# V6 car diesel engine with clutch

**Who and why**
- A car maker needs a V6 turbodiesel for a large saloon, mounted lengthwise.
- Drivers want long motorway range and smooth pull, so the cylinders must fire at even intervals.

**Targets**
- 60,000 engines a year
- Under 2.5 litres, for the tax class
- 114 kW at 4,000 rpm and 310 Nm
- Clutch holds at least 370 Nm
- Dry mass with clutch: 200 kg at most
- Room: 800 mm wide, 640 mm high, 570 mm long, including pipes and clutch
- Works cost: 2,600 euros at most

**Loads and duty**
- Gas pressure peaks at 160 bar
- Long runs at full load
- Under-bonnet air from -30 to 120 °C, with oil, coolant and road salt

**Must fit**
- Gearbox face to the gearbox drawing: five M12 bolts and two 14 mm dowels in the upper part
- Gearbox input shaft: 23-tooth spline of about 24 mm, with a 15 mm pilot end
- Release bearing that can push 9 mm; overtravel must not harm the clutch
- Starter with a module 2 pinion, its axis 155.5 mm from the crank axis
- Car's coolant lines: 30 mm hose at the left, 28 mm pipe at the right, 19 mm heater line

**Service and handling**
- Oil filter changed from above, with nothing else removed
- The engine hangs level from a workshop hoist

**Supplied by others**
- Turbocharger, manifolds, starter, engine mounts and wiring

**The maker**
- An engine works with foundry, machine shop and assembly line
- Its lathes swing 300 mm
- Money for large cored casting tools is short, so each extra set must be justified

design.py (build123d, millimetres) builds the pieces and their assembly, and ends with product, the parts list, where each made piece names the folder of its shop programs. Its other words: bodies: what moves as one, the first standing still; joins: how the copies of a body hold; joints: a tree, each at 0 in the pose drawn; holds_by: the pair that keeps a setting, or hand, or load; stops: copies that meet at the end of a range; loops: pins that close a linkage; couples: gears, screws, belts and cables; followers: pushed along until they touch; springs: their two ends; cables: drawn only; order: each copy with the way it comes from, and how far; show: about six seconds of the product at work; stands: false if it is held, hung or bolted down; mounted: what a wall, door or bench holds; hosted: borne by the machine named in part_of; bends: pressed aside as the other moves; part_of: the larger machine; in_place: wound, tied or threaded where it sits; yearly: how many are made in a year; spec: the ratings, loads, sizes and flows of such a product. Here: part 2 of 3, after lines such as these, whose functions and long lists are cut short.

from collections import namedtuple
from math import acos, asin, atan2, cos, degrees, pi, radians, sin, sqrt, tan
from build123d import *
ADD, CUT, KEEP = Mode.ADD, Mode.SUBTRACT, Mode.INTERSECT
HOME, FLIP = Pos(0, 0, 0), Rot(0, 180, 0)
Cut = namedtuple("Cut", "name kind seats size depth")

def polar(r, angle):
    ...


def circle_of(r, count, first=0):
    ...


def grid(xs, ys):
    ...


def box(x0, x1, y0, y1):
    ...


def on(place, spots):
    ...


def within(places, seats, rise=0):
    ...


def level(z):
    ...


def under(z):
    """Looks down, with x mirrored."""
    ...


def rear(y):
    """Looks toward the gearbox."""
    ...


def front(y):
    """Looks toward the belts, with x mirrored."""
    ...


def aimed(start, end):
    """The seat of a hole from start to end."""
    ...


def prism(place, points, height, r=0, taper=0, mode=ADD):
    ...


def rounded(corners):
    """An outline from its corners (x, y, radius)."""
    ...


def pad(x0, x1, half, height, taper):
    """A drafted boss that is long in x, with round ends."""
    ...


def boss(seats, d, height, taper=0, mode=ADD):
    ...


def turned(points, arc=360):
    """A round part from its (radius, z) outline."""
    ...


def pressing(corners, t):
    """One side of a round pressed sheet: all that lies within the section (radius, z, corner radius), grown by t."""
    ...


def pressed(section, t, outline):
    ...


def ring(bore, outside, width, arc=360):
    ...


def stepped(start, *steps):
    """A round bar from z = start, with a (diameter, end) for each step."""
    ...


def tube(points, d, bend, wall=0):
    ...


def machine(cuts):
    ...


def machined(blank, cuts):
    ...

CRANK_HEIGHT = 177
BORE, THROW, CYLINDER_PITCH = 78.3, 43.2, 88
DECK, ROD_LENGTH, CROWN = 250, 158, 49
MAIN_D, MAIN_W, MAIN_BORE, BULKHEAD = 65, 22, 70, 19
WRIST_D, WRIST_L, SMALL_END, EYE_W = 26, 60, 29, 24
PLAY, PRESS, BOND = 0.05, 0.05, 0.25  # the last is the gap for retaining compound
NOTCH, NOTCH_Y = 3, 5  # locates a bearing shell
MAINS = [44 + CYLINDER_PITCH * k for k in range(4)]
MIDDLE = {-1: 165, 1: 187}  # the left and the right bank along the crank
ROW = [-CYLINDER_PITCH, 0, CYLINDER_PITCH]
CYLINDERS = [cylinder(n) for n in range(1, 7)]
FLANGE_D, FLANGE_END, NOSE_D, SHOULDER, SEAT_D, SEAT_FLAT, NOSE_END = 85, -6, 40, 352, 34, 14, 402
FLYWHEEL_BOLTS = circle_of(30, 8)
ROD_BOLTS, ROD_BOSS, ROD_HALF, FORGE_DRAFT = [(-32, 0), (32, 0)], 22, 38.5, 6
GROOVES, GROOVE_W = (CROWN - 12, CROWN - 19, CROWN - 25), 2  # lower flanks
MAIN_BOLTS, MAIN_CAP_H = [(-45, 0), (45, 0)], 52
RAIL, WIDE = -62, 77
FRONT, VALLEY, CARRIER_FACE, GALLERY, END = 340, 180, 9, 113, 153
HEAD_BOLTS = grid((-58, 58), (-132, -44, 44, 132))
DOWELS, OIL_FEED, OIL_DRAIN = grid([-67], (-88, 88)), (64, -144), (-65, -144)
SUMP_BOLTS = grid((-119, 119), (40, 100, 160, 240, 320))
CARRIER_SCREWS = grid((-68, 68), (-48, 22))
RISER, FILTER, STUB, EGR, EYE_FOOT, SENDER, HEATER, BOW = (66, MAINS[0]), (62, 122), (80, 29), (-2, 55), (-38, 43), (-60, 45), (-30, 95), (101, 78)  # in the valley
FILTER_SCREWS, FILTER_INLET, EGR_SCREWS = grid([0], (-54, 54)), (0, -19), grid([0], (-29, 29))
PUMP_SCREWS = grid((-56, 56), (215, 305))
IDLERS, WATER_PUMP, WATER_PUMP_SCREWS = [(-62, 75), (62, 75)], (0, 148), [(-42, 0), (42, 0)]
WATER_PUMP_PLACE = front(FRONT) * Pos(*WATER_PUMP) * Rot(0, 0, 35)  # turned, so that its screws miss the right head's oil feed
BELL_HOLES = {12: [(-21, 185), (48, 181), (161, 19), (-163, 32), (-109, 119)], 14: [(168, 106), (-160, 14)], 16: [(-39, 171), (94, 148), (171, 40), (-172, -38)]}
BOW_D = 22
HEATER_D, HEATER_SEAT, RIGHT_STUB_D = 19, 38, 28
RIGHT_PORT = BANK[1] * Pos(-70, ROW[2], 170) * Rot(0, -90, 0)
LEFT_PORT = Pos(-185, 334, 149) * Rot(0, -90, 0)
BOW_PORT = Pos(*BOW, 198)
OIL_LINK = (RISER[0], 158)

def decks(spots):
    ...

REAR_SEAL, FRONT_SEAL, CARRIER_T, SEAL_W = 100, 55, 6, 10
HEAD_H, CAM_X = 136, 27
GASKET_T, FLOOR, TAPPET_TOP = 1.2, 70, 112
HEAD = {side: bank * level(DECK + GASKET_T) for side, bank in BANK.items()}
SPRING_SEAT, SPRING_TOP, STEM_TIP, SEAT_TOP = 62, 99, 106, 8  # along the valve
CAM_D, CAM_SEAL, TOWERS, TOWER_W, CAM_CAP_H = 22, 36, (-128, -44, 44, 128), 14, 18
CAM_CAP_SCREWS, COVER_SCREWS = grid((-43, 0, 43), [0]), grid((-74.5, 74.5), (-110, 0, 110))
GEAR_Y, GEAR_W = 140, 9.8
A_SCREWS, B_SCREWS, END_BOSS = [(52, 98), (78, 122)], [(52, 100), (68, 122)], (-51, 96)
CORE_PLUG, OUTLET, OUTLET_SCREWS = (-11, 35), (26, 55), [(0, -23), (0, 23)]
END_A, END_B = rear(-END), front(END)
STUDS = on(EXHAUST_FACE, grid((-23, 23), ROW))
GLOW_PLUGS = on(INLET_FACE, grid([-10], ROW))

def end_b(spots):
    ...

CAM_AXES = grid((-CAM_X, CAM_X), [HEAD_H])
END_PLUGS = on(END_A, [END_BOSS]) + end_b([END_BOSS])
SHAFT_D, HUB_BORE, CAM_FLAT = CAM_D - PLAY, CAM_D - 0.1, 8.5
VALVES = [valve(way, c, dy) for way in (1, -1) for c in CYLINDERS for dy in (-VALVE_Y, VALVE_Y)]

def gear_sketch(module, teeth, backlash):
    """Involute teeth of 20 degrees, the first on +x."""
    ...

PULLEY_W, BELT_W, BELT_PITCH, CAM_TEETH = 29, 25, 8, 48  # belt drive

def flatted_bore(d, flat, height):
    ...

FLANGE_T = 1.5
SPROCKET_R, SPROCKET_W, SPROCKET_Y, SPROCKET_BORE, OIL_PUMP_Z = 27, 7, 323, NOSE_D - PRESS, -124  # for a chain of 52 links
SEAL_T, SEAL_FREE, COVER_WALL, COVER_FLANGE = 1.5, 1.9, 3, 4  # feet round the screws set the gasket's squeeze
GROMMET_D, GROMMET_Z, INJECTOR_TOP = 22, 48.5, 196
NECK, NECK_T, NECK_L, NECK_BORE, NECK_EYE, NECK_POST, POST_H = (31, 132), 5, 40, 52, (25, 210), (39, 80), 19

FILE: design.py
NECK_FLOOR, SLEEVE_BORE, SLEEVE_SEAT = 6, 28, 4
POST = Pos(*NECK_POST) * Rot(0, 0, 135)
PEG, PEG_THREAD = Pos(64, 161, 8) * Rot(-90, 0, 0), 10

NECK_CUTS = [Cut("joint", "face", [under(0) * Pos(-40, 145)], (130, 190, 63), 2), Cut("sleeve seat", "bore", [Pos(*CAM_AXES[1]) * FLIP], CAM_SEAL, SLEEVE_SEAT),
             Cut("screws", "drill", on(level(NECK_T), A_SCREWS), 6.6, NECK_T + 1), Cut("eye", "drill", on(level(NECK_T), [NECK_EYE]), 5, NECK_T + 1),
             Cut("post", "drill", on(level(POST_H), [NECK_POST]), 5, POST_H + 1), Cut("peg seat", "flat", [PEG], 12, 0), Cut("peg", "tap", [PEG], 8, PEG_THREAD + 2)]


def neck_cores():
    """A slide cores the peg's boss, and the lower die hollows the post and the sleeve's seat."""
    with BuildPart() as pin:
        boss([PEG * level(1) * FLIP], 6.4, 16, 2.5)
    with BuildPart() as hollows:
        add(level(-0.5) * POST * pad(4.5, 13, 3.6, POST_H - 3, 3))
        boss([Pos(*CAM_AXES[1], -0.5)], CAM_SEAL - 1, SLEEVE_SEAT, 3)
    return pin.part, hollows.part


def neck_casting():
    """Its floor opens only to the end of the inlet camshaft's bore, where a rubber sleeve seals it to head and cover."""
    base = level(-0.5)
    with BuildPart() as p:
        boss(on(base, [NECK]), 72, NECK_T + 0.5, 3)
        prism(base, [(15, 160), (35, 160), (32, 218), (18, 218)], NECK_T + 0.5, 6, 3)
        prism(base, [(27, 102), (22, 82), (42, 69), (64, 94), (68, 110), (88, 114), (86, 131), (50, 145)], NECK_T + 0.5, 5, 3)
        boss(on(level(NECK_T), [NECK]), NECK_BORE + 12, 13, 1.5)
        boss(on(level(NECK_T), [NECK]), NECK_BORE + 8, NECK_L - NECK_T, 1.5)
        prism(base, box(57.5, 70.5, 142, PEG.position.Y + 0.6), 15, 2, 2)
        add(level(NECK_T) * POST * pad(-7, 16, 7, POST_H - NECK_T, 3))
        boss([Pos(*NECK_POST, POST_H) * FLIP], 4.8, POST_H + 1, 1, CUT)
        boss([Pos(*NECK, NECK_L) * FLIP], NECK_BORE, NECK_L - NECK_FLOOR, 1.5, CUT)
        boss([Pos(*CAM_AXES[1], NECK_FLOOR) * FLIP], SLEEVE_BORE, NECK_FLOOR, 3, CUT)
        add(neck_cores(), mode=CUT)
    return p.part


def make_neck():
    return machined(neck_casting(), NECK_CUTS)


PEG_OUTLINE = [(0, -PEG_THREAD), (4, -PEG_THREAD), (4, -1.25), (3.6, -1.25), (3.6, 0), (5.5, 0), (5.5, 13), (9, 13.5), (9, 15.5), (6.5, 17.5), (0, 17.5)]
PEG_SOCKET = (5, 14.5)  # across its flats, and its floor


def make_peg():
    """The car's engine cover is buttoned onto it."""
    return turned(PEG_OUTLINE) - hexagon(*PEG_SOCKET, 4)


GUARD_T, GUARD_RIM = 2.5, 10  # rim
GUARD = [(-228, 272), (-146, 262), (-132, 248), (-98, 248), (-86, 321), (-69, 317), (-70, 341), (-87, 341), (-87, 350), (-200, 350), (-228, 328)]
GUARD_WINDOW, GUARD_TAB = [(-137, 298), (-105, 293), (-102, 313), (-137, 312)], box(-104, -91, 348.5, 356)
GUARD_PLACE = rear(MIDDLE[-1] + END + GUARD_T)
GUARD_SCREWS = [(seat.position.X, seat.position.Z) for seat in within([HEAD[-1]], end_b(B_SCREWS))]


def guard_form(inset):
    """A tray that is open toward the belts, with a channel for the wiring along its top and a bulge under its window."""
    with BuildPart() as p:
        with BuildSketch(Plane(level(-GUARD_RIM))):
            add(rounded([(*corner, 3.5) for corner in GUARD]))
            if inset:
                offset(amount=-inset)
        extrude(amount=GUARD_RIM + GUARD_T - inset, taper=1.5)
        for outline, height in ((box(-152, -105, 328, 348), 9), ([(-132, 266), (-101, 256), (-98, 288), (-132, 292)], 7)):
            with BuildSketch(Plane(level(-1))) as s:
                add(rounded([(*corner, 9) for corner in outline]))
                if inset:
                    offset(amount=-inset)
            extrude(s.sketch, height + GUARD_T + 1 - inset, taper=5)
            fillet(p.edges().filter_by_position(Axis.Z, height + GUARD_T - inset - 0.1, height + GUARD_T - inset + 0.1), 6 - inset)
    return p.part


def guard_holes():
    with BuildPart() as p:
        prism(level(-1), GUARD_WINDOW, GUARD_T + 1, 3, 4)
        boss(on(level(-1), GUARD_SCREWS), 7, GUARD_T + 1, 3)
    return p.part


def make_belt_guard():
    with BuildPart() as p:
        add(guard_form(0))
        prism(level(-GUARD_RIM), GUARD_TAB, GUARD_T, 1, 1.5)
        prism(level(GUARD_T), box(-140, -100, 321, 323), 5, 0.8, 1)
        prism(level(GUARD_T), [(-99, 290), (-97, 290), (-94, 346), (-96, 346)], 5, 0.8, 1)
        add([guard_form(GUARD_T), guard_holes()], mode=CUT)
    return p.part


BRACKET_T = 3


def bracket_sketch():
    """On the front end of the right head; it carries the car's wiring past the exhaust manifold."""
    bar = [(-84, 126, 2), (-90, 126, 2), (-104, 82, 30), (-97, 12, 3), (-88, 12, 3), (-93, 64, 2), (-81, 66, 3), (-81, 78, 2), (-64, 86, 0), (-40, 84, 6), (-40, 108, 6), (-66, 106, 0), (-92, 94, 2)]
    with BuildSketch() as s:
        add(rounded(bar))
        for spot, d in ((END_BOSS, 10.5), ((-92, 76), 6)):
            with Locations(spot):
                Circle(d / 2, mode=CUT)
    return s.sketch


# ---------------------------------------------------------------- sump
LIP, LIP_T, SUMP_WALL, SUMP_TOP, PAN_T, BELL_T = -135, 5.5, 4, 6, 1.5, 5.5
LIP_OUTLINE = [(-221, 116), (177, 116), (184, 200), (184, 360), (-237, 360), (-237, 203)]
PAN_BOX = (-221, 168, 138, 344)
LIP_BOSSES = [(-145, 123), (167, 124)]
PAN_SCREWS = grid((-230.5, 177.5), (212, 282, 353)) + grid((-55, 55), (122.5, 353.5)) + grid((-150, 130), [353.5]) + [(-213, 124), *LIP_BOSSES]
WING_EYE = rear(146) * Pos(-185, -69)
LOWER_BELL = [(-140, RAIL + 1), (-139, -114), (-124, -114), (-81, -142), (-56, -160), (31, -167), (110, -158), (111, -131), (120, -112), (146, -93), (178, -89), (180, -69), (196, RAIL + 1)]
LOWER_RECESS = [(-122, -66), (-108, -84), (-100, -112), (-50, -143), (-47, -157), (-25, -158), (-25, -145), (30, -145), (32, -160), (51, -156), (90, -136), (108, -110), (143, -80), (140, -66)]
STAY, STAY_L, STAY_REACH, STRIP_L, STRIP_T = Pos(136, 80, -95.5) * Rot(0, 107, 0), 100, 47, 34, 3
DRAIN = Pos(PAN_BOX[0] - PAN_T, 178, -158) * Rot(0, -90, 0)
SUMP_CUTS = [
    Cut("rail", "face", [Pos(20, 170, RAIL)], (420, 400, 80), 3),
    Cut("rail bolts", "drill", on(level(RAIL), SUMP_BOLTS), 9, SUMP_TOP + 1),
    Cut("pan face", "face", [Pos(-26, 210, LIP) * FLIP], (460, 320, 40), 3),
    Cut("pan screws", "tap", [Pos(*spot, LIP) * FLIP for spot in PAN_SCREWS], 6, 11),
    Cut("gearbox face", "face", [rear(0) * Pos(25, -115)], (400, 160, 80), 3),
    Cut("starter bolt", "drill", on(rear(0), [(166, -79)]), 13, 7),
    Cut("gearbox bolts", "drill", on(rear(0), [(101, -147), (-119, -103)]), 10, 8),
    Cut("wing eye", "jig", [WING_EYE], 6, 6),
    Cut("stay", "tap", [STAY], 8, 39)]


def wing(plan, end_view, inset):
    """Drawn from the lip, and rounded toward its top across and along the engine."""
    top = max(z for _, z, _ in end_view)
    side_view = [(128, -150, 0), (348, -150, 0), (346, top + 0.5, 14), (130, top + 0.5, 14)]
    with BuildPart() as p:
        prism(level(LIP - 1), box(plan[0] + inset, plan[1] - inset, 127 + inset, 349 - inset), 80, 16 - inset, 1.5)
        for place, view in ((rear(360), end_view), (Plane.YZ.offset(-240).location, side_view)):
            with BuildSketch(Plane(place)):
                add(rounded(view))
                if inset:
                    offset(amount=-inset)
            extrude(amount=440, mode=KEEP)
    return p.part


def column(x, y, d, top, inset=0):
    with BuildPart() as p:
        boss([Pos(x, y, LIP - 1)], d - 2 * inset, top - LIP + 1 - inset, 2)
        fillet(p.edges().group_by(Axis.Z)[-1], 0.3 * d - inset)
    return p.part


def sump_form(inset, start):
    """The crankcase's width from y = start, with a wing at each side over the pan."""
    with BuildPart() as p:
        add(wing((-220, 0), [(-228, -150, 0), (10, -150, 0), (10, -68, 0), (-166, -68, 30), (-194, -80, 20), (-219, -122, 0)], inset))
        add(wing((0, 172), [(-10, -150, 0), (174, -150, 0), (170, -104, 20), (-10, -104, 0)], inset))
        add([column(*sizes, inset) for sizes in ((-173, 141, 38, -74), (-198, 137, 22, -91), (148, 140, 36, -108))])
        prism(level(LIP - 1), box(-134 + inset, 134 - inset, start, 348 - inset), RAIL - LIP + 2 - (SUMP_TOP + 1 if inset else 0), 6 - inset / 2, 1.5)
    return p.part


def sump_cores():
    """What the upper die, the lower die and the slide at the gearbox face form."""
    with BuildPart() as window:
        prism(under(RAIL + 1), box(-104, 104, 24, FRONT - 8), RAIL + 1 - LIP - SUMP_WALL, 8, 1.5)
        boss(on(level(LIP), [s for s in PAN_SCREWS if abs(s[0]) < 100 and s[1] < 130]), 11, 16, 3, CUT)
    with BuildPart() as room:
        add(sump_form(SUMP_WALL, 128 + SUMP_WALL))
        for pocket in (box(-129, -109, BELL_T, 128), box(109, 129, BELL_T, 128), box(-106.5, -1.5, BELL_T, 22), box(1.5, 106.5, BELL_T, 22)):
            prism(level(LIP - 1), pocket, RAIL - LIP + 1 - SUMP_TOP, 2.5, 1.5)
        boss(on(level(LIP - 1), PAN_SCREWS), 4.6, 10, 2)
    with BuildPart() as slide:
        prism(Plane.YZ.offset(-150).location, [(-99, -175), (BELL_T - 0.7, -175), (BELL_T, LIP - 1), (BELL_T - 1.2, RAIL + 1), (-99, RAIL + 1)], 355)
    return window.part, room.part, slide.part


def sump_casting():
    window, room, slide = sump_cores()
    with BuildPart() as p:
        prism(rear(BELL_T), LOWER_BELL, BELL_T + 1, 3, 2)
        add(slide, mode=KEEP)
        add(sump_form(0, 2))
        prism(rear(2), LOWER_RECESS, 4, 3, -3, CUT)
        prism(level(LIP - 1), LIP_OUTLINE, LIP_T + 1, 10, 2)
        for x, y in PAN_SCREWS:  # a boss that stands close to a wall runs into it
            inward = degrees(atan2(min(max(y, 143), 333) - y, min(max(x, -204), 156) - x))
            add(Pos(x, y, LIP - 1) * Rot(0, 0, inward) * pad(-5.5, 6 if x < PAN_BOX[0] else 12, 5.5, 19 if (x, y) in LIP_BOSSES else 13, 2))
        prism(rear(148), [(-224, LIP), (-190, LIP), (-190, -80), (-198, -84), (-221, -120)], 4, 2)
        prism(WING_EYE * level(-4), [(-10, -14), (10, -14), (7, 6), (-6, 6)], 4, 5)
        prism(level(LIP - 1), box(129.5, 135.7, STAY.position.Y - 9, STAY.position.Y + 9), 54, 2, 1.5)
        add([window, room], mode=CUT)
    return p.part


def make_sump():
    return machined(sump_casting(), SUMP_CUTS)


def clip_strip_sketch():
    with BuildSketch() as s:
        SlotCenterPoint((STRIP_L / 2, 0), (0, 0), 18)
        Circle(4.2, mode=CUT)
        with Locations((STRIP_L, 0)):
            Circle(3.3, mode=CUT)
    return s.sketch


def pan_form(t):
    """All that lies above the pan's inner face (t = 0) or its outer face."""
    x0, x1, y0, y1 = PAN_BOX
    with BuildPart() as p:
        prism(level(-CRANK_HEIGHT + PAN_T - t), box(x0 - t, x1 + t, y0 - t, y1 + t), CRANK_HEIGHT + LIP, 20 + t)
        fillet(p.edges().group_by(Axis.Z)[0], 6 + t)
        prism(level(LIP - t), box(x0 - 60, x1 + 60, y0 - 60, y1 + 60), 20)
        fillet(p.faces().filter_by(Plane.XY).sort_by(Axis.Z)[1].inner_wires()[0].edges(), 4.5 - t)
    return p.part


def make_pan():
    with BuildPart() as p:
        add(pan_form(PAN_T))
        add(pan_form(0), mode=CUT)
        prism(level(-CRANK_HEIGHT), LIP_OUTLINE, CRANK_HEIGHT + LIP, 10, mode=KEEP)
        boss(on(level(LIP - 2), PAN_SCREWS), 6.6, 3, mode=CUT)
        boss([DRAIN * level(-3)], 12.5, 4, mode=CUT)
    return p.part


# ---------------------------------------------------------------- oil filter, lifting eye and pipes
FILTER_H, FILTER_THREAD, FILTER_FOOT, THREAD_L, ORING_SEAT = 176, 80, 6, 24, (86.4, 2)
CARTRIDGE_Z, RUN_OUT = 44, 5
FILTER_CUTS = [Cut("foot", "face", [under(0)], (100, 170, 63), 2), Cut("screws", "drill", on(under(0), FILTER_SCREWS), 9, 10),
               Cut("screw seats", "flat", on(level(FILTER_FOOT + 2), FILTER_SCREWS), 15, 2), Cut("inlet", "drill", on(under(0), [FILTER_INLET]), 10, 9), Cut("outlet", "drill", [under(0)], 12, 58)]


def filter_room():
    return turned([(0, 56), (10, 56), (10.2, CARTRIDGE_Z), (11.6, CARTRIDGE_Z), (12.3, 6), (26, 6), (37.2, 50), (38.4, FILTER_H + 1), (0, FILTER_H + 1)])


def outlet_core():
    return turned([(0, -0.5), (5.7, -0.5), (4.7, 56), (0, 56)])


def filter_casting():
    with BuildPart() as p:
        add(turned([(0, -0.5), (64, -0.5), (64, FILTER_FOOT), (31, FILTER_FOOT + 3), (0, FILTER_FOOT + 3)]))
        prism(level(-1), [(0, -90), (35, 0), (0, 90), (-35, 0)], 12, 11, mode=KEEP)
        add(turned([(0, -0.5), (31, -0.5), (31, 10), (43, 50), (43, 138), (46, 141), (46, FILTER_H + 0.5), (0, FILTER_H + 0.5)]))
        add([filter_room(), outlet_core()], mode=CUT)
    return p.part


def make_filter_housing():
    with BuildPart() as p:
        add(filter_casting())
        machine(FILTER_CUTS)
        add(stepped(FILTER_H - THREAD_L - 6, (FILTER_THREAD, FILTER_H - RUN_OUT), (FILTER_THREAD + 0.5, FILTER_H - ORING_SEAT[1]), (ORING_SEAT[0], FILTER_H), (100, FILTER_H + 2)), mode=CUT)
    return p.part


CAP_SKIRT = 20  # threaded M80 x 2


def cap_room():
    return turned([(0, -CAP_SKIRT), (36.5, -CAP_SKIRT), (35.6, 19), (33, 22), (12, 22), (11.5, 40), (0, 40)])


def make_filter_cap():
    with BuildPart() as p:
        add(stepped(-CAP_SKIRT, (FILTER_THREAD, 0), (88, 2.5)))
        prism(level(2.5), circle_of(41.5, 12, 15), 23, 2, 2)
        fillet(p.edges().group_by(Axis.Z)[-1], 1.5)
        prism(level(25.5), circle_of(17.5, 6), 18, 2, 2)
        add(cap_room(), mode=CUT)
    return p.part


EYE_T, EYE_BEND = 6, 6
EYE_FOOT_W, EYE_FOOT_L, EYE_WING, EYE_CENTRE, EYE_HOLE = 24, 24, (58, 88), (20, 85), 18  # the wing's root from and to
EYE_PLACE = Pos(-39, 20, VALLEY + EYE_T + EYE_BEND)
EYE_SCREW = (EYE_FOOT[0] - EYE_PLACE.position.X, EYE_FOOT[1] - EYE_PLACE.position.Y)
WING_PLACE = Pos(0, EYE_T + EYE_BEND) * Plane.YZ.offset(-EYE_T - EYE_BEND).location
EYE_CUTS = [Cut("eye", "drill", [WING_PLACE * Pos(*EYE_CENTRE) * FLIP], EYE_HOLE, EYE_T + 1), Cut("screw", "drill", [Pos(*EYE_SCREW, -EYE_T - EYE_BEND) * FLIP], 9, EYE_T + 1)]


def eye_face_sketch():
    """From the foot's bend and the wing's bend."""
    half, (low, high) = EYE_FOOT_W / 2, EYE_WING
    return rounded([(-half, 0, 0), (half, 0, 0), (half, 8, 40), (23, 74, 26), (0, high, 0), (0, low, 0), (0, low - 10, 30), (-half, 8, 20)])


def eye_wing_sketch():
    (low, high), (x, z) = EYE_WING, EYE_CENTRE
    return rounded([(0, low, 0), (x + 18, z - 18, 16), (x + 18, z + 18, 16), (x - 10, z + 18, 12), (0, high, 0)])

def make_lifting_eye():
    (low, high), outer = EYE_WING, EYE_T + EYE_BEND
    with BuildPart() as p:
        extrude(rear(EYE_T) * eye_face_sketch(), EYE_T)
        add(Pos(-EYE_FOOT_W / 2, outer, 0) * Rot(0, 90, 0) * Rot(0, 0, -90) * ring(2 * EYE_BEND, 2 * outer, EYE_FOOT_W, 90))
        prism(level(-outer), box(-EYE_FOOT_W / 2, EYE_FOOT_W / 2, outer, outer + EYE_FOOT_L), EYE_T)
        add(Pos(0, outer, low) * Rot(0, 0, 180) * ring(2 * EYE_BEND, 2 * outer, high - low, 90))
        extrude(WING_PLACE * eye_wing_sketch(), EYE_T)
        machine(EYE_CUTS)
    return p.part


FRONT_EYE_T = 4


def front_eye_sketch():  # on the right head; the engine hangs from both eyes
    with BuildSketch() as s:
        Polygon((28, 88), (118, 86), (130, 104), (120, 130), (70, 134), align=None)
        fillet(s.vertices(), 6)
        for spots, d in ((A_SCREWS, 6.6), ([(106, 108)], EYE_HOLE)):
            with Locations(*spots):
                Circle(d / 2, mode=CUT)
    return s.sketch


def point(place, z=0):
    return tuple((place * level(z)).position)


BOW_FLANGE, BOW_FLANGE_T = within([HEAD[1]], end_b([OUTLET]))[0], 4
PIPE_WALL, HOSE_WALL = 1.5, 2.9
HOSE_OVER = 2 * HOSE_WALL - 0.4  # a hose's bore is 0.4 under its pipe
HEATER_KNEE = Plane((*HEATER, 217), z_dir=(0.55, -0.1, 0.83), x_dir=(0.83, -0.45, -0.604)).location
PIPES = {  # corner points, diameter and bend radii
    "Bow pipe": ([point(BOW_FLANGE), point(BOW_FLANGE, 74), (127, 0, 260), (*BOW, 261), point(BOW_PORT, -14)], BOW_D, (24, 30, 35)),  # with straights between its bends for the bender's clamp
    "Left pipe": ([point(LEFT_PORT, -14), point(LEFT_PORT, 148), (-366, 334, 190)], 30, [48]),
    "Oil pipe": ([(RISER[0], 215, -108), (*RISER, -108), (*RISER, 12)], 14, [28]),
    "Heater pipe": ([(*HEATER, VALLEY - HEATER_SEAT), point(HEATER_KNEE), point(HEATER_KNEE, 52)], HEATER_D, [38]),
    "Heater hose": ([point(HEATER_KNEE, 38), point(HEATER_KNEE, 65), point(HEATER_KNEE * Pos(17, 0), 78)], HEATER_D + HOSE_OVER, [25]),
    "Right hose": ([point(RIGHT_PORT, 4), point(RIGHT_PORT, 153), (257, 161, -85)], RIGHT_STUB_D + HOSE_OVER, [85])}
BRANCH = rear(LEFT_PORT.position.Y - 13.5) * Pos(-355, 176.4)
BRANCH_CUTS, BRANCH_SIZE, STUB_SIZE = [Cut("branch", "drill", [BRANCH * level(1.5)], 16.1, 8)], (16, 30), (22, 26)
RIGHT_STUB_SIZE = (RIGHT_STUB_D, 42)
SPIGOT = [(13.5, 0), (15, 0), (15, 1.5), (16, 2.5), (16, 4), (15, 5), (15, 10), (16.5, 11.5), (16.5, 13), (15, 16), (13.5, 16)]


def mouth(name, k=-1):
    """The first (0) or the last (-1) end of a pipe or hose, looking out."""
    corners = PIPES[name][0]
    return aimed(corners[k], corners[-2 if k else 1])


def make_pipe(name, wall=PIPE_WALL):
    return tube(*PIPES[name], wall)


def make_spigot():
    return turned(SPIGOT)


def make_stub(d, length):
    return ring(d - 2 * PIPE_WALL, d, length)


def pipe_flange_sketch():
    with BuildSketch() as s:
        Circle(19)
        SlotCenterPoint((0, 10), OUTLET_SCREWS[1], 19)
        with Locations(OUTLET_SCREWS[0]):
            RectangleRounded(19, 19, 2, rotation=45)
        Circle(BOW_D / 2 + 0.05, mode=CUT)
        with Locations(*OUTLET_SCREWS):
            Circle(3.3, mode=CUT)
    return s.sketch


def make_pipe_flange():
    return extrude(pipe_flange_sketch(), BOW_FLANGE_T)


# ---------------------------------------------------------------- flywheel and clutch, with z toward the gearbox
CLUTCH = rear(0)
CLUTCH_TURN = 25  # to the first cover screw
FRICTION, FACING_T, DISC_T, DISC_D, FACING_BORE = 38, 3.2, 1.6, 240, 155
PADS, LEDGE, DISH, COVER_T, COVER_D = 50, 56, 75, 3, 278
DIAPHRAGM_Z, DIAPHRAGM_T, RELEASE = 67.6, 2.6, 1.4
PRELOAD = 0.3  # the spring is drawn so far into the plate's ridge, on which it presses
BEAD_R, BEAD_H, SENSOR_T, SENSOR_DIP = 88, 1.2, 1.8, 2.2  # the spring tilts between the ramp ring's bead and the sensor ring's edge
STRAP_T, WASHER_T, JOGGLE, JOGGLE_L = 0.8, 3.2, 1.6, 36
RING_SEAT, RING_W, RING_TEETH, HUB_T = 268.5, 10, 146, 10
WHEEL_D = 299.5  # 305 is over the lathe's swing
COVER_BOLTS = circle_of(131, 6, CLUTCH_TURN)
LUG_ANGLE, STRAP_SPAN, STRAP_R = 101, 27, 130
LUGS, STRAP_RIVETS = circle_of(STRAP_R, 3, LUG_ANGLE), circle_of(STRAP_R, 3, LUG_ANGLE + STRAP_SPAN)
RING_RIVETS = circle_of(72, 4, CLUTCH_TURN + 45)
SPOKES = [CLUTCH_TURN + a for a in (-30, 30, 150, 210)]
PIVOT_RIVETS = [polar(75, a) for a in SPOKES]
PIVOT_R, WINDOW, WINDOW_TURN = 92, 10, 9
HUB_RIVETS, FACING_RIVETS, HUB_D = circle_of(26, 6), circle_of(99, 12, 15), 36
PLATE_Z = FRICTION + 2 * FACING_T + DISC_T
STRAP_Z = LEDGE - WASHER_T - STRAP_T + JOGGLE
SENSOR_Z = DIAPHRAGM_Z - SENSOR_DIP
PLATE_BACK = 58  # clear of the pivot rivets when released
FLYWHEEL_CUTS = [Cut("crank bolts", "drill", on(level(HUB_T - FLANGE_END), FLYWHEEL_BOLTS), 10.5, HUB_T + 1), Cut("cover screws", "tap", on(level(PADS), COVER_BOLTS), 8, 20)]
PILOT_R = 15.993  # grips the bearing 6002
SPIGOT_R = FLANGE_D / 2 + 0.02  # centres the wheel on the crank
FLYWHEEL = [(PILOT_R, 6), (SPIGOT_R, 6), (SPIGOT_R, 3.5), (49, 3.5), (62, 14), (118, 14), (121, 6), (RING_SEAT / 2, 6), (RING_SEAT / 2, 16), (WHEEL_D / 2, 16), (WHEEL_D / 2 - 0.4, 27), (COVER_D / 2, 27),
            (COVER_D / 2, PADS), (122.5, PADS), (122.5, FRICTION), (74, FRICTION), (46, 16), (PILOT_R, 16)]


def pad_gaps():
    with BuildPart() as p:
        for k in range(6):
            prism(Rot(0, 0, CLUTCH_TURN + 30 + 60 * k) * under(PADS + 4), [(-105, 47), (-170, 76), (-170, -76), (-105, -47)], PADS + 1 - FRICTION, taper=3)
    return p.part


def make_flywheel():
    with BuildPart() as p:
        add(turned(FLYWHEEL))
        add(pad_gaps(), mode=CUT)
        machine(FLYWHEEL_CUTS)
    return p.part


RING_BORE = RING_SEAT - 0.09


def make_starter_ring():
    with BuildPart() as p:
        extrude(gear_sketch(2, RING_TEETH, 0.1), RING_W)
        boss([HOME], RING_BORE, RING_W, mode=CUT)
    return p.part


COVER_SECTION = [(-30, DISH, 0), (97, DISH, 10), (103, DISH + 3, 7), (117, DISH + 3, 8), (120, LEDGE, 6), (170, LEDGE, 0), (170, 0, 0), (-30, 0, 0)]
OPENING = [(3, 66), (6, 80), (20, 80), (23, 74), (45, 74), (48, 66), (77, 66), (80, 73), (85, 73), (87, 81), (104, 82), (122, 82), (134, 73), (150, 73), (153, 66)]
SPRING_TONGUE = [(68, 9), (73, 9), (73, 2), (77, 2), (77, 9), (86, 9), (80, 30), (64, 26)]
RIM_HOLES = [(6, 133, (36, 45, 64, 74)), (4, 134, [12]), (14, STRAP_R, [LUG_ANGLE]), (5.2, STRAP_R, [LUG_ANGLE + STRAP_SPAN]), (11, 133, [55]), (10, 141, [115])]


def clutch_cover_form(t):
    """All that lies under the cover's inner face (t = 0) or its outer face. Each screw sits in a dimple."""
    with BuildPart() as p:
        add(pressing(COVER_SECTION, t))
        for k in range(6):
            prism(Rot(0, 0, CLUTCH_TURN + 60 * k) * under(PADS + t + 30), box(-200, -111 - t * 0.7, -23 + t * 0.7, 23 - t * 0.7), 30, 21 - t * 0.7, 20, CUT)
    return p.part


def clutch_cover_holes():
    with BuildSketch() as s:
        Polygon(*(polar(r, a + half) for half in (0, 180) for a, r in OPENING), align=None)
        with PolarLocations(0, 2, CLUTCH_TURN + 90):
            Polygon(*SPRING_TONGUE, align=None, mode=CUT)
        with PolarLocations(PIVOT_R, 12, WINDOW_TURN):
            RectangleRounded(WINDOW, WINDOW, 1.5)
        for spots, d in ((COVER_BOLTS, 8.4), (RING_RIVETS + PIVOT_RIVETS, 5.2), *((circle_of(r, 3, a), d) for d, r, angles in RIM_HOLES for a in angles)):
            with Locations(*spots):
                Circle(d / 2)
    return s.sketch


def make_clutch_cover():  # centred by its screws, without dowels
    with BuildPart() as p:
        add(clutch_cover_form(COVER_T))
        add(clutch_cover_form(0), mode=CUT)
        boss([level(PADS)], COVER_D, 40, mode=KEEP)
        extrude(clutch_cover_holes(), 100, mode=CUT)
    return p.part


PRESSURE_PLATE = [(FACING_BORE / 2, PLATE_Z), (118, PLATE_Z), (117.5, STRAP_Z), (113, STRAP_Z), (107, DIAPHRAGM_Z - 3), (104, DIAPHRAGM_Z + PRELOAD), (102, DIAPHRAGM_Z + PRELOAD), (97, PLATE_BACK), (FACING_BORE / 2 + 0.6, PLATE_BACK)]
PLATE_CUTS = [Cut("strap rivets", "drill", on(level(STRAP_Z), LUGS), 5.2, 10)]


def plate_lugs(z0, z1):
    with BuildPart() as p:
        for k in range(3):
            prism(Rot(0, 0, LUG_ANGLE + 120 * k) * level(z0), box(108, STRAP_R + 7, -9, 9), z1 - z0, 6, 2)
    return p.part


def make_pressure_plate():
    with BuildPart() as p:
        add(plate_lugs(PLATE_Z, STRAP_Z))
        add(turned(PRESSURE_PLATE))
        machine(PLATE_CUTS)
    return p.part


STRAP_L = 2 * STRAP_R * sin(radians(STRAP_SPAN / 2))


def strap_sketch():
    with BuildSketch() as s:
        SlotCenterToCenter(STRAP_L, 15.5, rotation=90)
        with Locations((0, -STRAP_L / 2), (0, STRAP_L / 2)):
            Circle(2.6, mode=CUT)
    return s.sketch


def make_strap():
    """Bent further than it sits, it draws the pressure plate off the disc."""
    side = [(STRAP_L, 0), (JOGGLE_L / 2, 0), (-JOGGLE_L / 2, JOGGLE), (-STRAP_L, JOGGLE)]
    with BuildPart() as p:
        extrude(strap_sketch(), JOGGLE + STRAP_T)
        prism(Plane.YZ.offset(-10).location, side + [(y, z + STRAP_T) for y, z in reversed(side)], 20, mode=KEEP)
    return p.part


DIAPHRAGM_R, TIP_R, TIP_Z, FINGER_TRAVEL = 106, 23, 74.5, 7.5
DIAPHRAGM = [(-30, 0, 0), (130, 0, 0), (130, DIAPHRAGM_Z, 0), (48, DIAPHRAGM_Z, 14), (40, DIAPHRAGM_Z + 2, 12), (34, DIAPHRAGM_Z + 2, 14), (26.5, TIP_Z - DIAPHRAGM_T + 0.3, 11), (16, DIAPHRAGM_Z + 2, 0), (-30, DIAPHRAGM_Z + 2, 0)]
SLOTS = (  # the angles of each kind, and its half width along the radius: for the tongues, for the spokes, and plain
    ((0, 90, 180, 270), [(15, 3), (36, 3), (45, 5.5), (79, 5.5)]),
    ((30, 150, 210, 330), [(15, 4.5), (79, 4.5)]),
    ((60, 120, 240, 300), [(15, 1.7), (32, 1.7), (35, 4), (79, 5.5)]))


def diaphragm_sketch():
    with BuildSketch() as s:
        Circle(DIAPHRAGM_R)
        Circle(TIP_R, mode=CUT)
        for angles, side in SLOTS:
            slot = rounded([(*corner, 0) for corner in side[:-1]] + [(82, way * side[-1][1], 4) for way in (1, -1)] + [(r, -w, 0) for r, w in side[-2::-1]])
            add([Rot(0, 0, CLUTCH_TURN + a) * slot for a in angles], mode=CUT)
    return s.sketch


def make_diaphragm():
    """The fingers are stepped, and their tips crowned for the release bearing. The quench press dishes the ring by 4.6, so that flat it bears on the plate with 6.8 kN, for 410 Nm; drawn as fitted"""
    return pressed(DIAPHRAGM, DIAPHRAGM_T, diaphragm_sketch())


SENSOR_BORE, SENSOR_KNEE = 134, 81
SENSOR = [(-30, SENSOR_Z, 0), (SENSOR_KNEE, SENSOR_Z, 9), (3 * BEAD_R - 2 * SENSOR_KNEE, SENSOR_Z + 3 * SENSOR_DIP, 0), (3 * BEAD_R - 2 * SENSOR_KNEE, 100, 0), (-30, 100, 0)]


def sensor_sketch():
    with BuildSketch() as s:
        Circle(BEAD_R)
        Circle(SENSOR_BORE / 2, mode=CUT)
        with Locations(*PIVOT_RIVETS):
            Circle(2.6, mode=CUT)
    return s.sketch


def make_sensor_ring():
    """A disc spring that holds the pivot with 1.8 kN. Worn facings raise the release force above that: it yields, and the ramp ring turns into the gap."""
    return pressed(SENSOR, SENSOR_T, sensor_sketch())


STOP_RING_T, STOP_BORE = 2, 39
STOP_Z = TIP_Z - FINGER_TRAVEL - STOP_RING_T
STOP_RING = [(-30, 0, 0), (110, 0, 0), (110, DISH + COVER_T, 0), (54, DISH + COVER_T, 8), (31, STOP_Z, 10), (-30, STOP_Z, 0)]


def four_lobes(eighth):
    """An outline from the corners of its first 45 degrees."""
    quarter = eighth + [(y, x, r) for x, y, r in reversed(eighth) if y]
    return rounded([(*tuple(Vector(x, y).rotate(Axis.Z, CLUTCH_TURN + 90 * k))[:2], r) for k in range(4) for x, y, r in quarter])


def stop_ring_sketch():
    with BuildSketch() as s:
        add(four_lobes([(54.5, 0, 3), (63.5, 13, 14), (49.5, 39, 7), (60.3, 51, 6.3)]))
        add(four_lobes([(26, 1.7, 1), (42, 2.2, 25), (58, 9.5, 8), (52.5, 27, 40)]), mode=CUT)
        with Locations(*(Rot(0, 0, a) for a in SPOKES)):
            Polygon((21, -3.7), (58.5, -2.6), (58.5, 2.6), (21, 3.7), align=None)
        Circle(TIP_R - 0.4)
        Circle(STOP_BORE / 2, mode=CUT)
        with Locations(*RING_RIVETS):
            Circle(2.6, mode=CUT)
    return s.sketch


def make_stop_ring():
    """Four tongues and four spokes dip through the diaphragm's slots. The spokes carry a ring behind the finger tips, on which the release bearing lands at the end of its travel."""
    return pressed(STOP_RING, STOP_RING_T, stop_ring_sketch())


RAMP_Z, RAMP_T, RAMP_RISE = DIAPHRAGM_Z + DIAPHRAGM_T + BEAD_H, 3.3, 1
ADJUSTER_R, ADJUSTER_OD, ADJUSTER_WIRE, ADJUSTER_L = 75, 8, 1, 18
ADJUSTERS = [Rot(0, 0, CLUTCH_TURN + a) * Pos(ADJUSTER_R, ADJUSTER_L / 2, DISH + COVER_T / 2) * Rot(90, 0, 0) for a in (90, 270)]


def ramp_ring_sketch():
    with BuildSketch() as s:
        Circle(PIVOT_R + 5)
        Circle(BEAD_R - 3, mode=CUT)
        with PolarLocations(0, 2, CLUTCH_TURN + 90):
            Polygon(*box(70, PIVOT_R - 4, -ADJUSTER_L / 2 - 6, -ADJUSTER_L / 2), align=None)
    return s.sketch


def make_ramp_ring():
    """Each ramp bears on the edge of a window; turned by the two springs, the ring wedges itself away from the cover."""
    top = RAMP_Z + RAMP_T
    with BuildPart() as p:
        extrude(level(RAMP_Z) * ramp_ring_sketch(), RAMP_T)
        add(turned([(BEAD_R - 2, RAMP_Z), (BEAD_R - 0.5, RAMP_Z - BEAD_H), (BEAD_R + 0.5, RAMP_Z - BEAD_H), (BEAD_R + 2, RAMP_Z)]))
        for k in range(12):
            side = Rot(0, 0, WINDOW_TURN + 30 * k) * Plane.YZ.offset(PIVOT_R - 3).location
            prism(side, [(WINDOW / 2 + 3, top), (WINDOW / 2 - 7, top + RAMP_RISE), (WINDOW / 2 - 8, top)], 6)
    return p.part


def disc_sketch():  # a rigid disc
    with BuildSketch() as s:
        Circle(DISC_D / 2 - 1)
        Circle(HUB_D / 2 + 0.1, mode=CUT)
        for spots, d in ((HUB_RIVETS, 6.2), (FACING_RIVETS, 4.2)):
            with Locations(*spots):
                Circle(d / 2, mode=CUT)
    return s.sketch


FACING_FLOOR = 1.2  # under the rivet heads, which leaves 1.2 to wear
FACING_CUTS = [Cut("rivet seats", "flat", on(level(FACING_T), FACING_RIVETS), 8, FACING_T - FACING_FLOOR), Cut("rivets", "flat", on(level(FACING_T), FACING_RIVETS), 4.2, FACING_T + 0.3)]


def make_facing():
    return machined(ring(FACING_BORE, DISC_D, FACING_T), FACING_CUTS)


HUB_Z, HUB_FLANGE, HUB_FLANGE_D, HUB_END = FRICTION + FACING_T, 5, 72, 67


def make_hub():
    """The spline of 23 teeth fits the gearbox's input shaft."""
    with BuildPart() as p:
        add(stepped(HUB_Z, (HUB_D, HUB_Z + DISC_T), (HUB_FLANGE_D, HUB_Z + DISC_T + HUB_FLANGE), (HUB_D, HUB_END)))
        with BuildSketch():
            Circle(10.5)
            with PolarLocations(0, 23):
                Polygon((10, -1.05), (12.2, -0.4), (12.2, 0.4), (10, 1.05), align=None)
        extrude(amount=70, mode=CUT)
        boss([level(HUB_END - 3)], 25, 3, mode=CUT)
        boss(on(HOME, HUB_RIVETS), 6.2, 70, mode=CUT)
    return p.part


def stamped(sketch, t):
    with BuildPart() as p:
        extrude(sketch, t)
    return p.part


# ---------------------------------------------------------------- bought parts
def socket_screw(d, length):
    head = {6: 10, 8: 13, 10: 16, 12: 18}[d]
    with BuildPart() as p:
        add(stepped(-length, (d, 0), (head, d)))
        prism(level(0.45 * d), circle_of(0.46 * d, 6), d, mode=CUT)
    return p.part


def hexagon(flats, z, height):
    with BuildPart() as p:
        prism(level(z), circle_of(flats / sqrt(3), 6), height)
    return p.part


def nut(d, flats, height):
    return hexagon(flats, 0, height) - stepped(0, (d, height))


def rivet(d, grip):
    head = [(0.875 * d, 0), (0.7 * d, 0.35 * d), (0.3 * d, 0.57 * d), (0, 0.6 * d)]
    return turned([(d / 2, 0), *head, *((r, -grip - z) for r, z in reversed(head)), (d / 2, -grip)])


def tubular_rivet(d, grip):
    return stepped(-grip - 0.8, (7.5, -grip), (d, 0), (7.5, 0.8)) - stepped(-grip - 1, (d - 1, 1))


def cup(d, height, wall):
    return turned([(0, -height), (d / 2, -height), (d / 2, 0), (d / 2 - wall, 0), (d / 2 - wall, wall - height), (0, wall - height)])


def port_plug(d, depth, collar, height):
    """A thin transit cap, taken out before the engine runs."""
    r, rim, taper = d / 2 + 0.25, collar / 2, depth * tan(radians(1.5))
    return turned([(0, -depth), (r - taper, -depth), (r, 0), (rim - 1, 0), (rim, height), (rim - 1, height), (rim - 1.8, 1), (r - 1, 1), (r - 1 - taper, 1 - depth), (0, 1 - depth)])


def shell(bore, back, width, flange=0):
    """Half a bearing, with an oil hole and a lug that lies in its seat's notch."""
    side = [(bore / 2, width / 2), *([(flange, width / 2), (flange, BULKHEAD / 2), (back / 2, BULKHEAD / 2)] if flange else [(back / 2, width / 2)])]
    with BuildPart() as p:
        add(rear(0) * turned(side + [(x, -z) for x, z in reversed(side)], 180))
        boss([Pos(back / 2, NOTCH_Y)], NOTCH - 0.1, NOTCH - 0.1)
        boss([HOME], 6, back, mode=CUT)
    return p.part


def belt(wheels, thickness, width):
    """Round the wheels (x, z, radius) anticlockwise; a negative radius runs on the belt's back."""
    with BuildPart() as p:
        with BuildSketch():
            for extra, mode in ((thickness, ADD), (0, CUT)):
                circles = [(Vector(x, z), r + extra - thickness * (r < 0)) for x, z, r in wheels]
                runs = [degrees(atan2((b - a).Y, (b - a).X) - acos((r - q) / (b - a).length)) for (a, r), (b, q) in zip(circles, circles[1:] + circles[:1])]
                with BuildLine():
                    for k, (centre, r) in enumerate(circles):
                        (to, q), start = circles[(k + 1) % len(circles)], centre + Vector(polar(r, runs[k - 1]))
                        run = Line(centre + Vector(polar(r, runs[k])), to + Vector(polar(q, runs[k])))
                        TangentArc(start, run @ 0, tangent=polar(1, runs[k - 1] + 90))
                make_face(mode=mode)
        extrude(amount=width)
    return p.part


WHEEL_R, INJECTION_PUMP = 30, (2.2, 232)  # the pump slides in slots to tension its belt


def damper():
    with BuildPart() as p:
        add(turned([(0, 0), (30, 0), (40, 8), (58, 8), (58, 2), (75, 2), (75, 30), (58, 30), (50, 22), (0, 22)]))
        add(flatted_bore(SEAT_D, SEAT_FLAT, 30), mode=CUT)
    return p.part


def water_pump():
    with BuildPart() as p:
        prism(HOME, [(-66, 0), (0, -27), (66, 0), (0, 27)], 5, 8)
        add(stepped(-10, (40, 0), (30, 12)))
        boss(on(HOME, WATER_PUMP_SCREWS), 6.6, 5, mode=CUT)
        boss([level(-10)], 12.1, 22, mode=CUT)
    return p.part


def injection_pump():
    with BuildPart() as p:
        prism(level(VALLEY), box(-66, 66, 203, 317), 8, 8)
        prism(level(VALLEY), box(-32, 32, 205, 335), 50, 6)
        add(Pos(INJECTION_PUMP[0], 0, INJECTION_PUMP[1]) * front(0) * stepped(196, (56, 230), (84, 338), (44, SHOULDER + PULLEY_W - 1)))
        prism(level(260), box(-36, 36, 236, 332), 24, 8)
        for x, y in PUMP_SCREWS:
            prism(Pos(x, y, VALLEY), box(-7.5, 7.5, -4.5, 4.5), 8, 4, mode=CUT)
        boss(on(rear(SHOULDER + PULLEY_W), [INJECTION_PUMP]), CAM_D, 40, mode=CUT)
    return p.part


def injection_pump_shaft():
    with BuildPart() as p:
        add(stepped(-39, (SHAFT_D, PULLEY_W - 1)))
        prism(HOME, box(-20, 20, CAM_FLAT, 20), PULLEY_W, mode=CUT)
        boss([level(3)], 10, PULLEY_W, mode=CUT)
    return p.part


def oil_pump():
    with BuildPart() as p:
        prism(level(-165), box(-50, 80, 203, 320), 68, 12)
        boss(on(level(-100), grid([0], MAINS[2:])), 18, 100 - MAIN_CAP_H)
        for d, top in ((14, -MAIN_CAP_H - 12), (9, 0)):
            boss(on(level(-165), grid([0], MAINS[2:])), d, top + 165, mode=CUT)
        boss([aimed(*PIPES["Oil pipe"][0][:2]) * FLIP], 14 + BOND, 14, mode=CUT)
        boss(on(rear(321), [(0, OIL_PUMP_Z)]), 16.1, 6, mode=CUT)
    return p.part

def vacuum_pump():
    centre, ears = (-CAM_X, HEAD_H), [(-x, z) for x, z in B_SCREWS]
    with BuildPart() as p:
        for ear, d in zip(ears, (22, 15)):
            with BuildSketch():
                SlotCenterPoint((Vector(ear) + Vector(centre)) / 2, ear, d)
            extrude(amount=5)
        prism(HOME, [(-58, 104), (-40, 96), (-20, 130), (-56, 140)], 5)
        add(Pos(*centre) * turned([(0, 0), (33, 0), (32, 10), (30, 14), (29, 42), (30.5, 43), (30.5, 50), (0, 50)]))
        boss(on(HOME, [centre]), CAM_SEAL, SLEEVE_SEAT, mode=CUT)
        boss(on(HOME, [centre]), 24, 14.2, mode=CUT)
        prism(level(18), box(-38, -21, 94, 112), 26, 4)
        boss(on(level(5), [(-50, 154), (1, 140)]), 12, 42, 2)
        boss(on(level(34), [(-30, 101)]), 5, 10, mode=CUT)
        boss(on(HOME, ears), 6.6, 5, mode=CUT)
    return p.part


def vacuum_pump_dog():
    with BuildPart() as p:
        add(stepped(-9, (23.9, 0)))
        prism(HOME, box(-2.5, 2.5, -9, 9), 5.5)
    return p.part


EGR_FOOT = 19


def egr_valve():  # its pipes come with the manifolds, and its ports are open
    capsule, inlet = Pos(0, 0, 42) * Rot(0, 90, 0), Pos(0, 10, 45) * Rot(0, -90, 0)
    with BuildPart() as p:
        prism(HOME, box(-9, 9, -37, 37), EGR_FOOT, 8)
        prism(HOME, box(-20, 8, -19, 19), 48, 9)
        prism(level(48), box(-24, 19, -21, 21), 8, 6)
        boss([Pos(13, -13, 56)], 11, 4)
        add(capsule * turned([(0, 0), (13, 0), (13, 16), (22, 17), (23, 21), (27, 22), (29, 26), (29, 32), (31, 33), (31, 36), (27, 37), (23, 39), (22.5, 45), (23.5, 46), (20, 50), (0, 52)]))
        add(inlet * turned([(0, 0), (10, 0), (10, 44), (13, 47), (13, 52), (11, 56), (0, 56)]))
        boss([Pos(-4, 0, 20)], 22, 40, mode=CUT)
        boss([inlet], 15, 60, mode=CUT)
        boss(on(HOME, EGR_SCREWS), 9, EGR_FOOT, mode=CUT)
    return p.part


def sender():
    with BuildPart() as p:
        add(stepped(-12, (12, 0), (11, 19), (12.5, 21), (9, 28)))
        add(Rot(0, 0, 30) * hexagon(14, 0, 7))
        boss([level(23)], 6, 5, mode=CUT)
    return p.part


def hose_clamp(d, width):
    """A spring band: one end passes through a window in the other, and pliers squeeze the two ears."""
    with BuildPart() as p:
        add(ring(d - 1, d + 1.4, width))
        prism(level(width / 4), box(0, d, -0.3 * d, 0.1 * d), width / 2, mode=CUT)
        for y, z, height in ((-0.3 * d - 1.2, 0, width), (0.1 * d, width / 4, width / 2)):
            prism(level(z), box(0, d / 2 + 6, y, y + 1.2), height)
        boss([HOME], d - 1, width, mode=CUT)
    return p.part


def hose_coupling():
    """A spigot in the hose, a socket for the radiator's pipe, and a temperature switch in its side."""
    switch = level(17) * Rot(0, 90, 0)
    with BuildPart() as p:
        add(stepped(-13, (RIGHT_STUB_D, 0), (34, 3), (31, 28), (36, 36), (34, 39)))
        add(switch * stepped(0, (19, 27), (22, 30), (14, 41)))
        add(stepped(-13, (23, 24), (28, 39)), mode=CUT)
    return p.part


def pipe_clip():
    """Shut: its lid is hinged at one side and latches at the other."""
    with BuildPart() as p:
        add(turned([(0, -STRIP_T - 4), (2.5, -STRIP_T - 4), (3.7, -STRIP_T), (3.2, -STRIP_T), (3.2, 0), (5, 0), (5, 1.5), (2.5, 1.5), (2.5, 8), (0, 8)]))
        with BuildSketch(Plane(level(15) * rear(7))):
            Circle(9.5)
            with Locations(*(polar(8.5, a) for a in (15, 190, 265))):
                Circle(4)
            Polygon((-9, 2), (-7, 12), (2, 16), (6, 14), (4, 11.5), (2, 13), (-4.5, 10.5), (-5, 6), align=None)
            Circle(4, mode=CUT)
        extrude(amount=14)
    return p.part


# ---------------------------------------------------------------- where each copy stands
def stroke(c):
    """From the crank's axis to the piston pin."""
    along, across = polar(THROW, c.phase)
    return along + sqrt(ROD_LENGTH ** 2 - across ** 2)


def rod_place(c):
    x, z = polar(THROW, c.pin)
    return Pos(x, c.y, z) * Rot(0, 45 * c.side + degrees(asin(THROW * sin(radians(c.phase)) / ROD_LENGTH)), 0)


def cam_axis(side, way):
    x, _, z = point(HEAD[side] * Pos(way * CAM_X, 0), HEAD_H)
    return x, z


HEADS = list(HEAD.values())
RODS = [rod_place(c) for c in CYLINDERS]
ROD_CAPS = within(RODS, [FLIP])
PISTONS = [Pos(0, c.y) * Rot(0, 45 * c.side, 0) * level(stroke(c)) for c in CYLINDERS]
BEARINGS = on(HOME, grid([0], MAINS))
STEMS = [v.seat * level(-v.lift) for v in VALVES]
CAMS = [Pos(x, 0, z) for side in HEAD for x, z in [cam_axis(side, 1)]]
PUMP_AXIS = Pos(INJECTION_PUMP[0], 0, INJECTION_PUMP[1])
FLANGED = [CAMS[1] * front(SHOULDER), PUMP_AXIS * front(SHOULDER + PULLEY_W)]
PULLEY_ENDS = [CAMS[0] * front(SHOULDER + 2 * PULLEY_W), *within(FLANGED, [level(PULLEY_W + 2 * FLANGE_T)])]
CAM_CAPS = within(HEADS, on(level(HEAD_H), grid([0], TOWERS)))
COVERS = within(HEADS, [level(HEAD_H)])
CARRIERS = [rear(CARRIER_FACE), front(FRONT)]
FILTER_PLACE, EGR_PLACE = Pos(*FILTER, VALLEY), Pos(*EGR, VALLEY)
COUPLING = mouth("Right hose") * Rot(0, 0, 300)
NECK_PLACE, VACUUM_PLACE = HEAD[-1] * END_A, HEAD[1] * END_B
AT = {
    "Main cap": BEARINGS,
    "Main shell": within(BEARINGS[:1] + BEARINGS[2:], [HOME, FLIP]),
    "Thrust shell": within(BEARINGS[1:2], [HOME, FLIP]),
    "Main bolt": within(BEARINGS, on(under(-MAIN_CAP_H), MAIN_BOLTS)),
    "Rod": RODS, "Rod cap": ROD_CAPS, "Piston": PISTONS,
    "Rod shell": RODS + ROD_CAPS,
    "Rod bolt": within(ROD_CAPS, on(level(ROD_BOSS), ROD_BOLTS)),
    "Rod bush": within(RODS, [level(ROD_LENGTH) * rear(EYE_W / 2)]),
    "Piston pin": within(PISTONS, [rear(WRIST_L / 2)]),
    "Pin clip": within(PISTONS, [rear(-WRIST_L / 2 - 0.25), front(WRIST_L / 2 + 0.25)]),
    **{name: within(PISTONS, [level(z + 0.03)]) for name, z in zip(("Top ring", "Second ring", "Oil ring"), GROOVES)},
    "Gallery plug": on(rear(10), [(0, GALLERY), OIL_LINK]) + on(front(FRONT), [(0, GALLERY)]),
    "Dowel sleeve": on(rear(12), BELL_HOLES[14]),
    "Head dowel": within(decks(DOWELS), [level(-7)]),
    "Head gasket": decks([(0, 0)]), "Head": HEADS,
    "Head bolt": within(HEADS, on(level(FLOOR + 2), HEAD_BOLTS)),
    "Core plug": within(HEADS, on(END_A, [CORE_PLUG])) + within(HEADS[:1], end_b([OUTLET])),
    "Seat ring": [v.seat for v in VALVES], "Valve guide": [v.seat for v in VALVES],
    "Inlet valve": STEMS[:12], "Exhaust valve": STEMS[12:], "Retainer": STEMS, "Tappet": STEMS,
    "Collet": within(STEMS, [HOME, Rot(0, 0, 180)]),
    "Valve spring": [v.seat * level(SPRING_SEAT) for v in VALVES if not v.lift],
    "Open valve spring": [v.seat * level(SPRING_SEAT) for v in VALVES if v.lift],
    "Cam lobe": [v.lobe for v in VALVES],
    "Cam gear": within(HEADS, on(rear(GEAR_Y + GEAR_W / 2), CAM_AXES)),
    "Exhaust camshaft": within(HEADS, on(rear(END - 9), CAM_AXES[:1])),
    "Cam cap": CAM_CAPS, "Cam cap screw": within(CAM_CAPS, on(level(CAM_CAP_H), CAM_CAP_SCREWS)),
    "Cam seal": [cam * front(MIDDLE[side] + END - 7) for side, cam in zip(HEAD, CAMS)],
    "Cam plug": within(HEADS, on(END_A, CAM_AXES[:1]) + end_b(CAM_AXES[:1])),
    "Injector": within(HEADS, on(HOME, grid([0], ROW))), "Glow plug": within(HEADS, GLOW_PLUGS), "Exhaust stud": within(HEADS, STUDS),
    "Cover gasket": COVERS, "Cam cover": COVERS, "Injector grommet": within(COVERS, on(level(GROMMET_Z), grid([0], ROW))), "Cover screw": within(COVERS, on(level(SEAL_T + COVER_FLANGE), COVER_SCREWS)),
    "Cam pulley": [CAMS[0] * front(SHOULDER), CAMS[0] * front(SHOULDER + PULLEY_W), *within(FLANGED, [level(FLANGE_T)])],
    "Belt flange": within(FLANGED, [HOME, level(PULLEY_W + FLANGE_T)]),
    "Pulley washer": PULLEY_ENDS, "Pulley bolt": within(PULLEY_ENDS, [level(4)]),
    "Idler hub": on(front(FRONT), IDLERS), "Idler wheel": on(front(SHOULDER + 1), IDLERS), "Idler bolt": on(front(SHOULDER + PULLEY_W + 2), IDLERS),
    "Carrier screw": within(CARRIERS, on(level(CARRIER_T), CARRIER_SCREWS)),
    "Oil pump screw": within(BEARINGS[2:], [under(-MAIN_CAP_H - 12)]),
    "Sump bolt": on(under(RAIL - SUMP_TOP), SUMP_BOLTS), "Pan screw": [Pos(*spot, LIP - PAN_T) * FLIP for spot in PAN_SCREWS],
    "Valley screw": on(FILTER_PLACE * level(FILTER_FOOT), FILTER_SCREWS) + on(level(VALLEY + EYE_T), [EYE_FOOT]) + on(level(VALLEY + 8), PUMP_SCREWS),
    "Valve screw": on(EGR_PLACE * level(EGR_FOOT), EGR_SCREWS),
    "End plug": within(HEADS[:1], END_PLUGS) + within(HEADS[1:], END_PLUGS[1:]), "Bracket screw": within(HEADS[1:], END_PLUGS[:1], BRACKET_T),
    "Sealing sleeve": [NECK_PLACE * Pos(*CAM_AXES[1], SLEEVE_SEAT - 12), VACUUM_PLACE * Pos(*CAM_AXES[0], SLEEVE_SEAT - 12)],
    "Heater clamp": [mouth("Heater hose", 0) * level(-13.5) * Rot(0, 0, -25)], "Right clamp": [mouth("Right hose", 0) * level(-18), COUPLING * level(-12) * Rot(0, 0, 60)],
    "Flange screw": [*on(NECK_PLACE * level(NECK_T), A_SCREWS), *within(HEADS[1:], end_b(B_SCREWS), 5), *within(HEADS[:1], end_b(B_SCREWS), GUARD_T),
                     *on(BOW_FLANGE * level(BOW_FLANGE_T), OUTLET_SCREWS), *on(WATER_PUMP_PLACE * level(5), WATER_PUMP_SCREWS), *on(HEAD[1] * END_A * level(FRONT_EYE_T), A_SCREWS)],
    "Stay nut": [STAY * level(STAY_REACH - 6.8), STAY * level(STAY_REACH + STRIP_T)],
    "Flywheel bolt": on(CLUTCH * level(HUB_T - FLANGE_END), FLYWHEEL_BOLTS), "Clutch screw": on(CLUTCH * level(PADS + COVER_T), COVER_BOLTS),
    "Facing": [CLUTCH * under(HUB_Z), CLUTCH * level(HUB_Z + DISC_T)],
    "Facing rivet": on(CLUTCH * level(HUB_Z + DISC_T + FACING_FLOOR), FACING_RIVETS), "Hub rivet": on(CLUTCH * level(HUB_Z + DISC_T + HUB_FLANGE), HUB_RIVETS),
    "Strap": [CLUTCH * Rot(0, 0, LUG_ANGLE + STRAP_SPAN / 2 + 120 * k) * Pos(polar(STRAP_R, STRAP_SPAN / 2)[0], 0, STRAP_Z - JOGGLE) for k in range(3)],
    "Strap washer": on(CLUTCH * level(LEDGE - WASHER_T), STRAP_RIVETS), "Strap rivet": on(CLUTCH * level(LEDGE + COVER_T), STRAP_RIVETS),
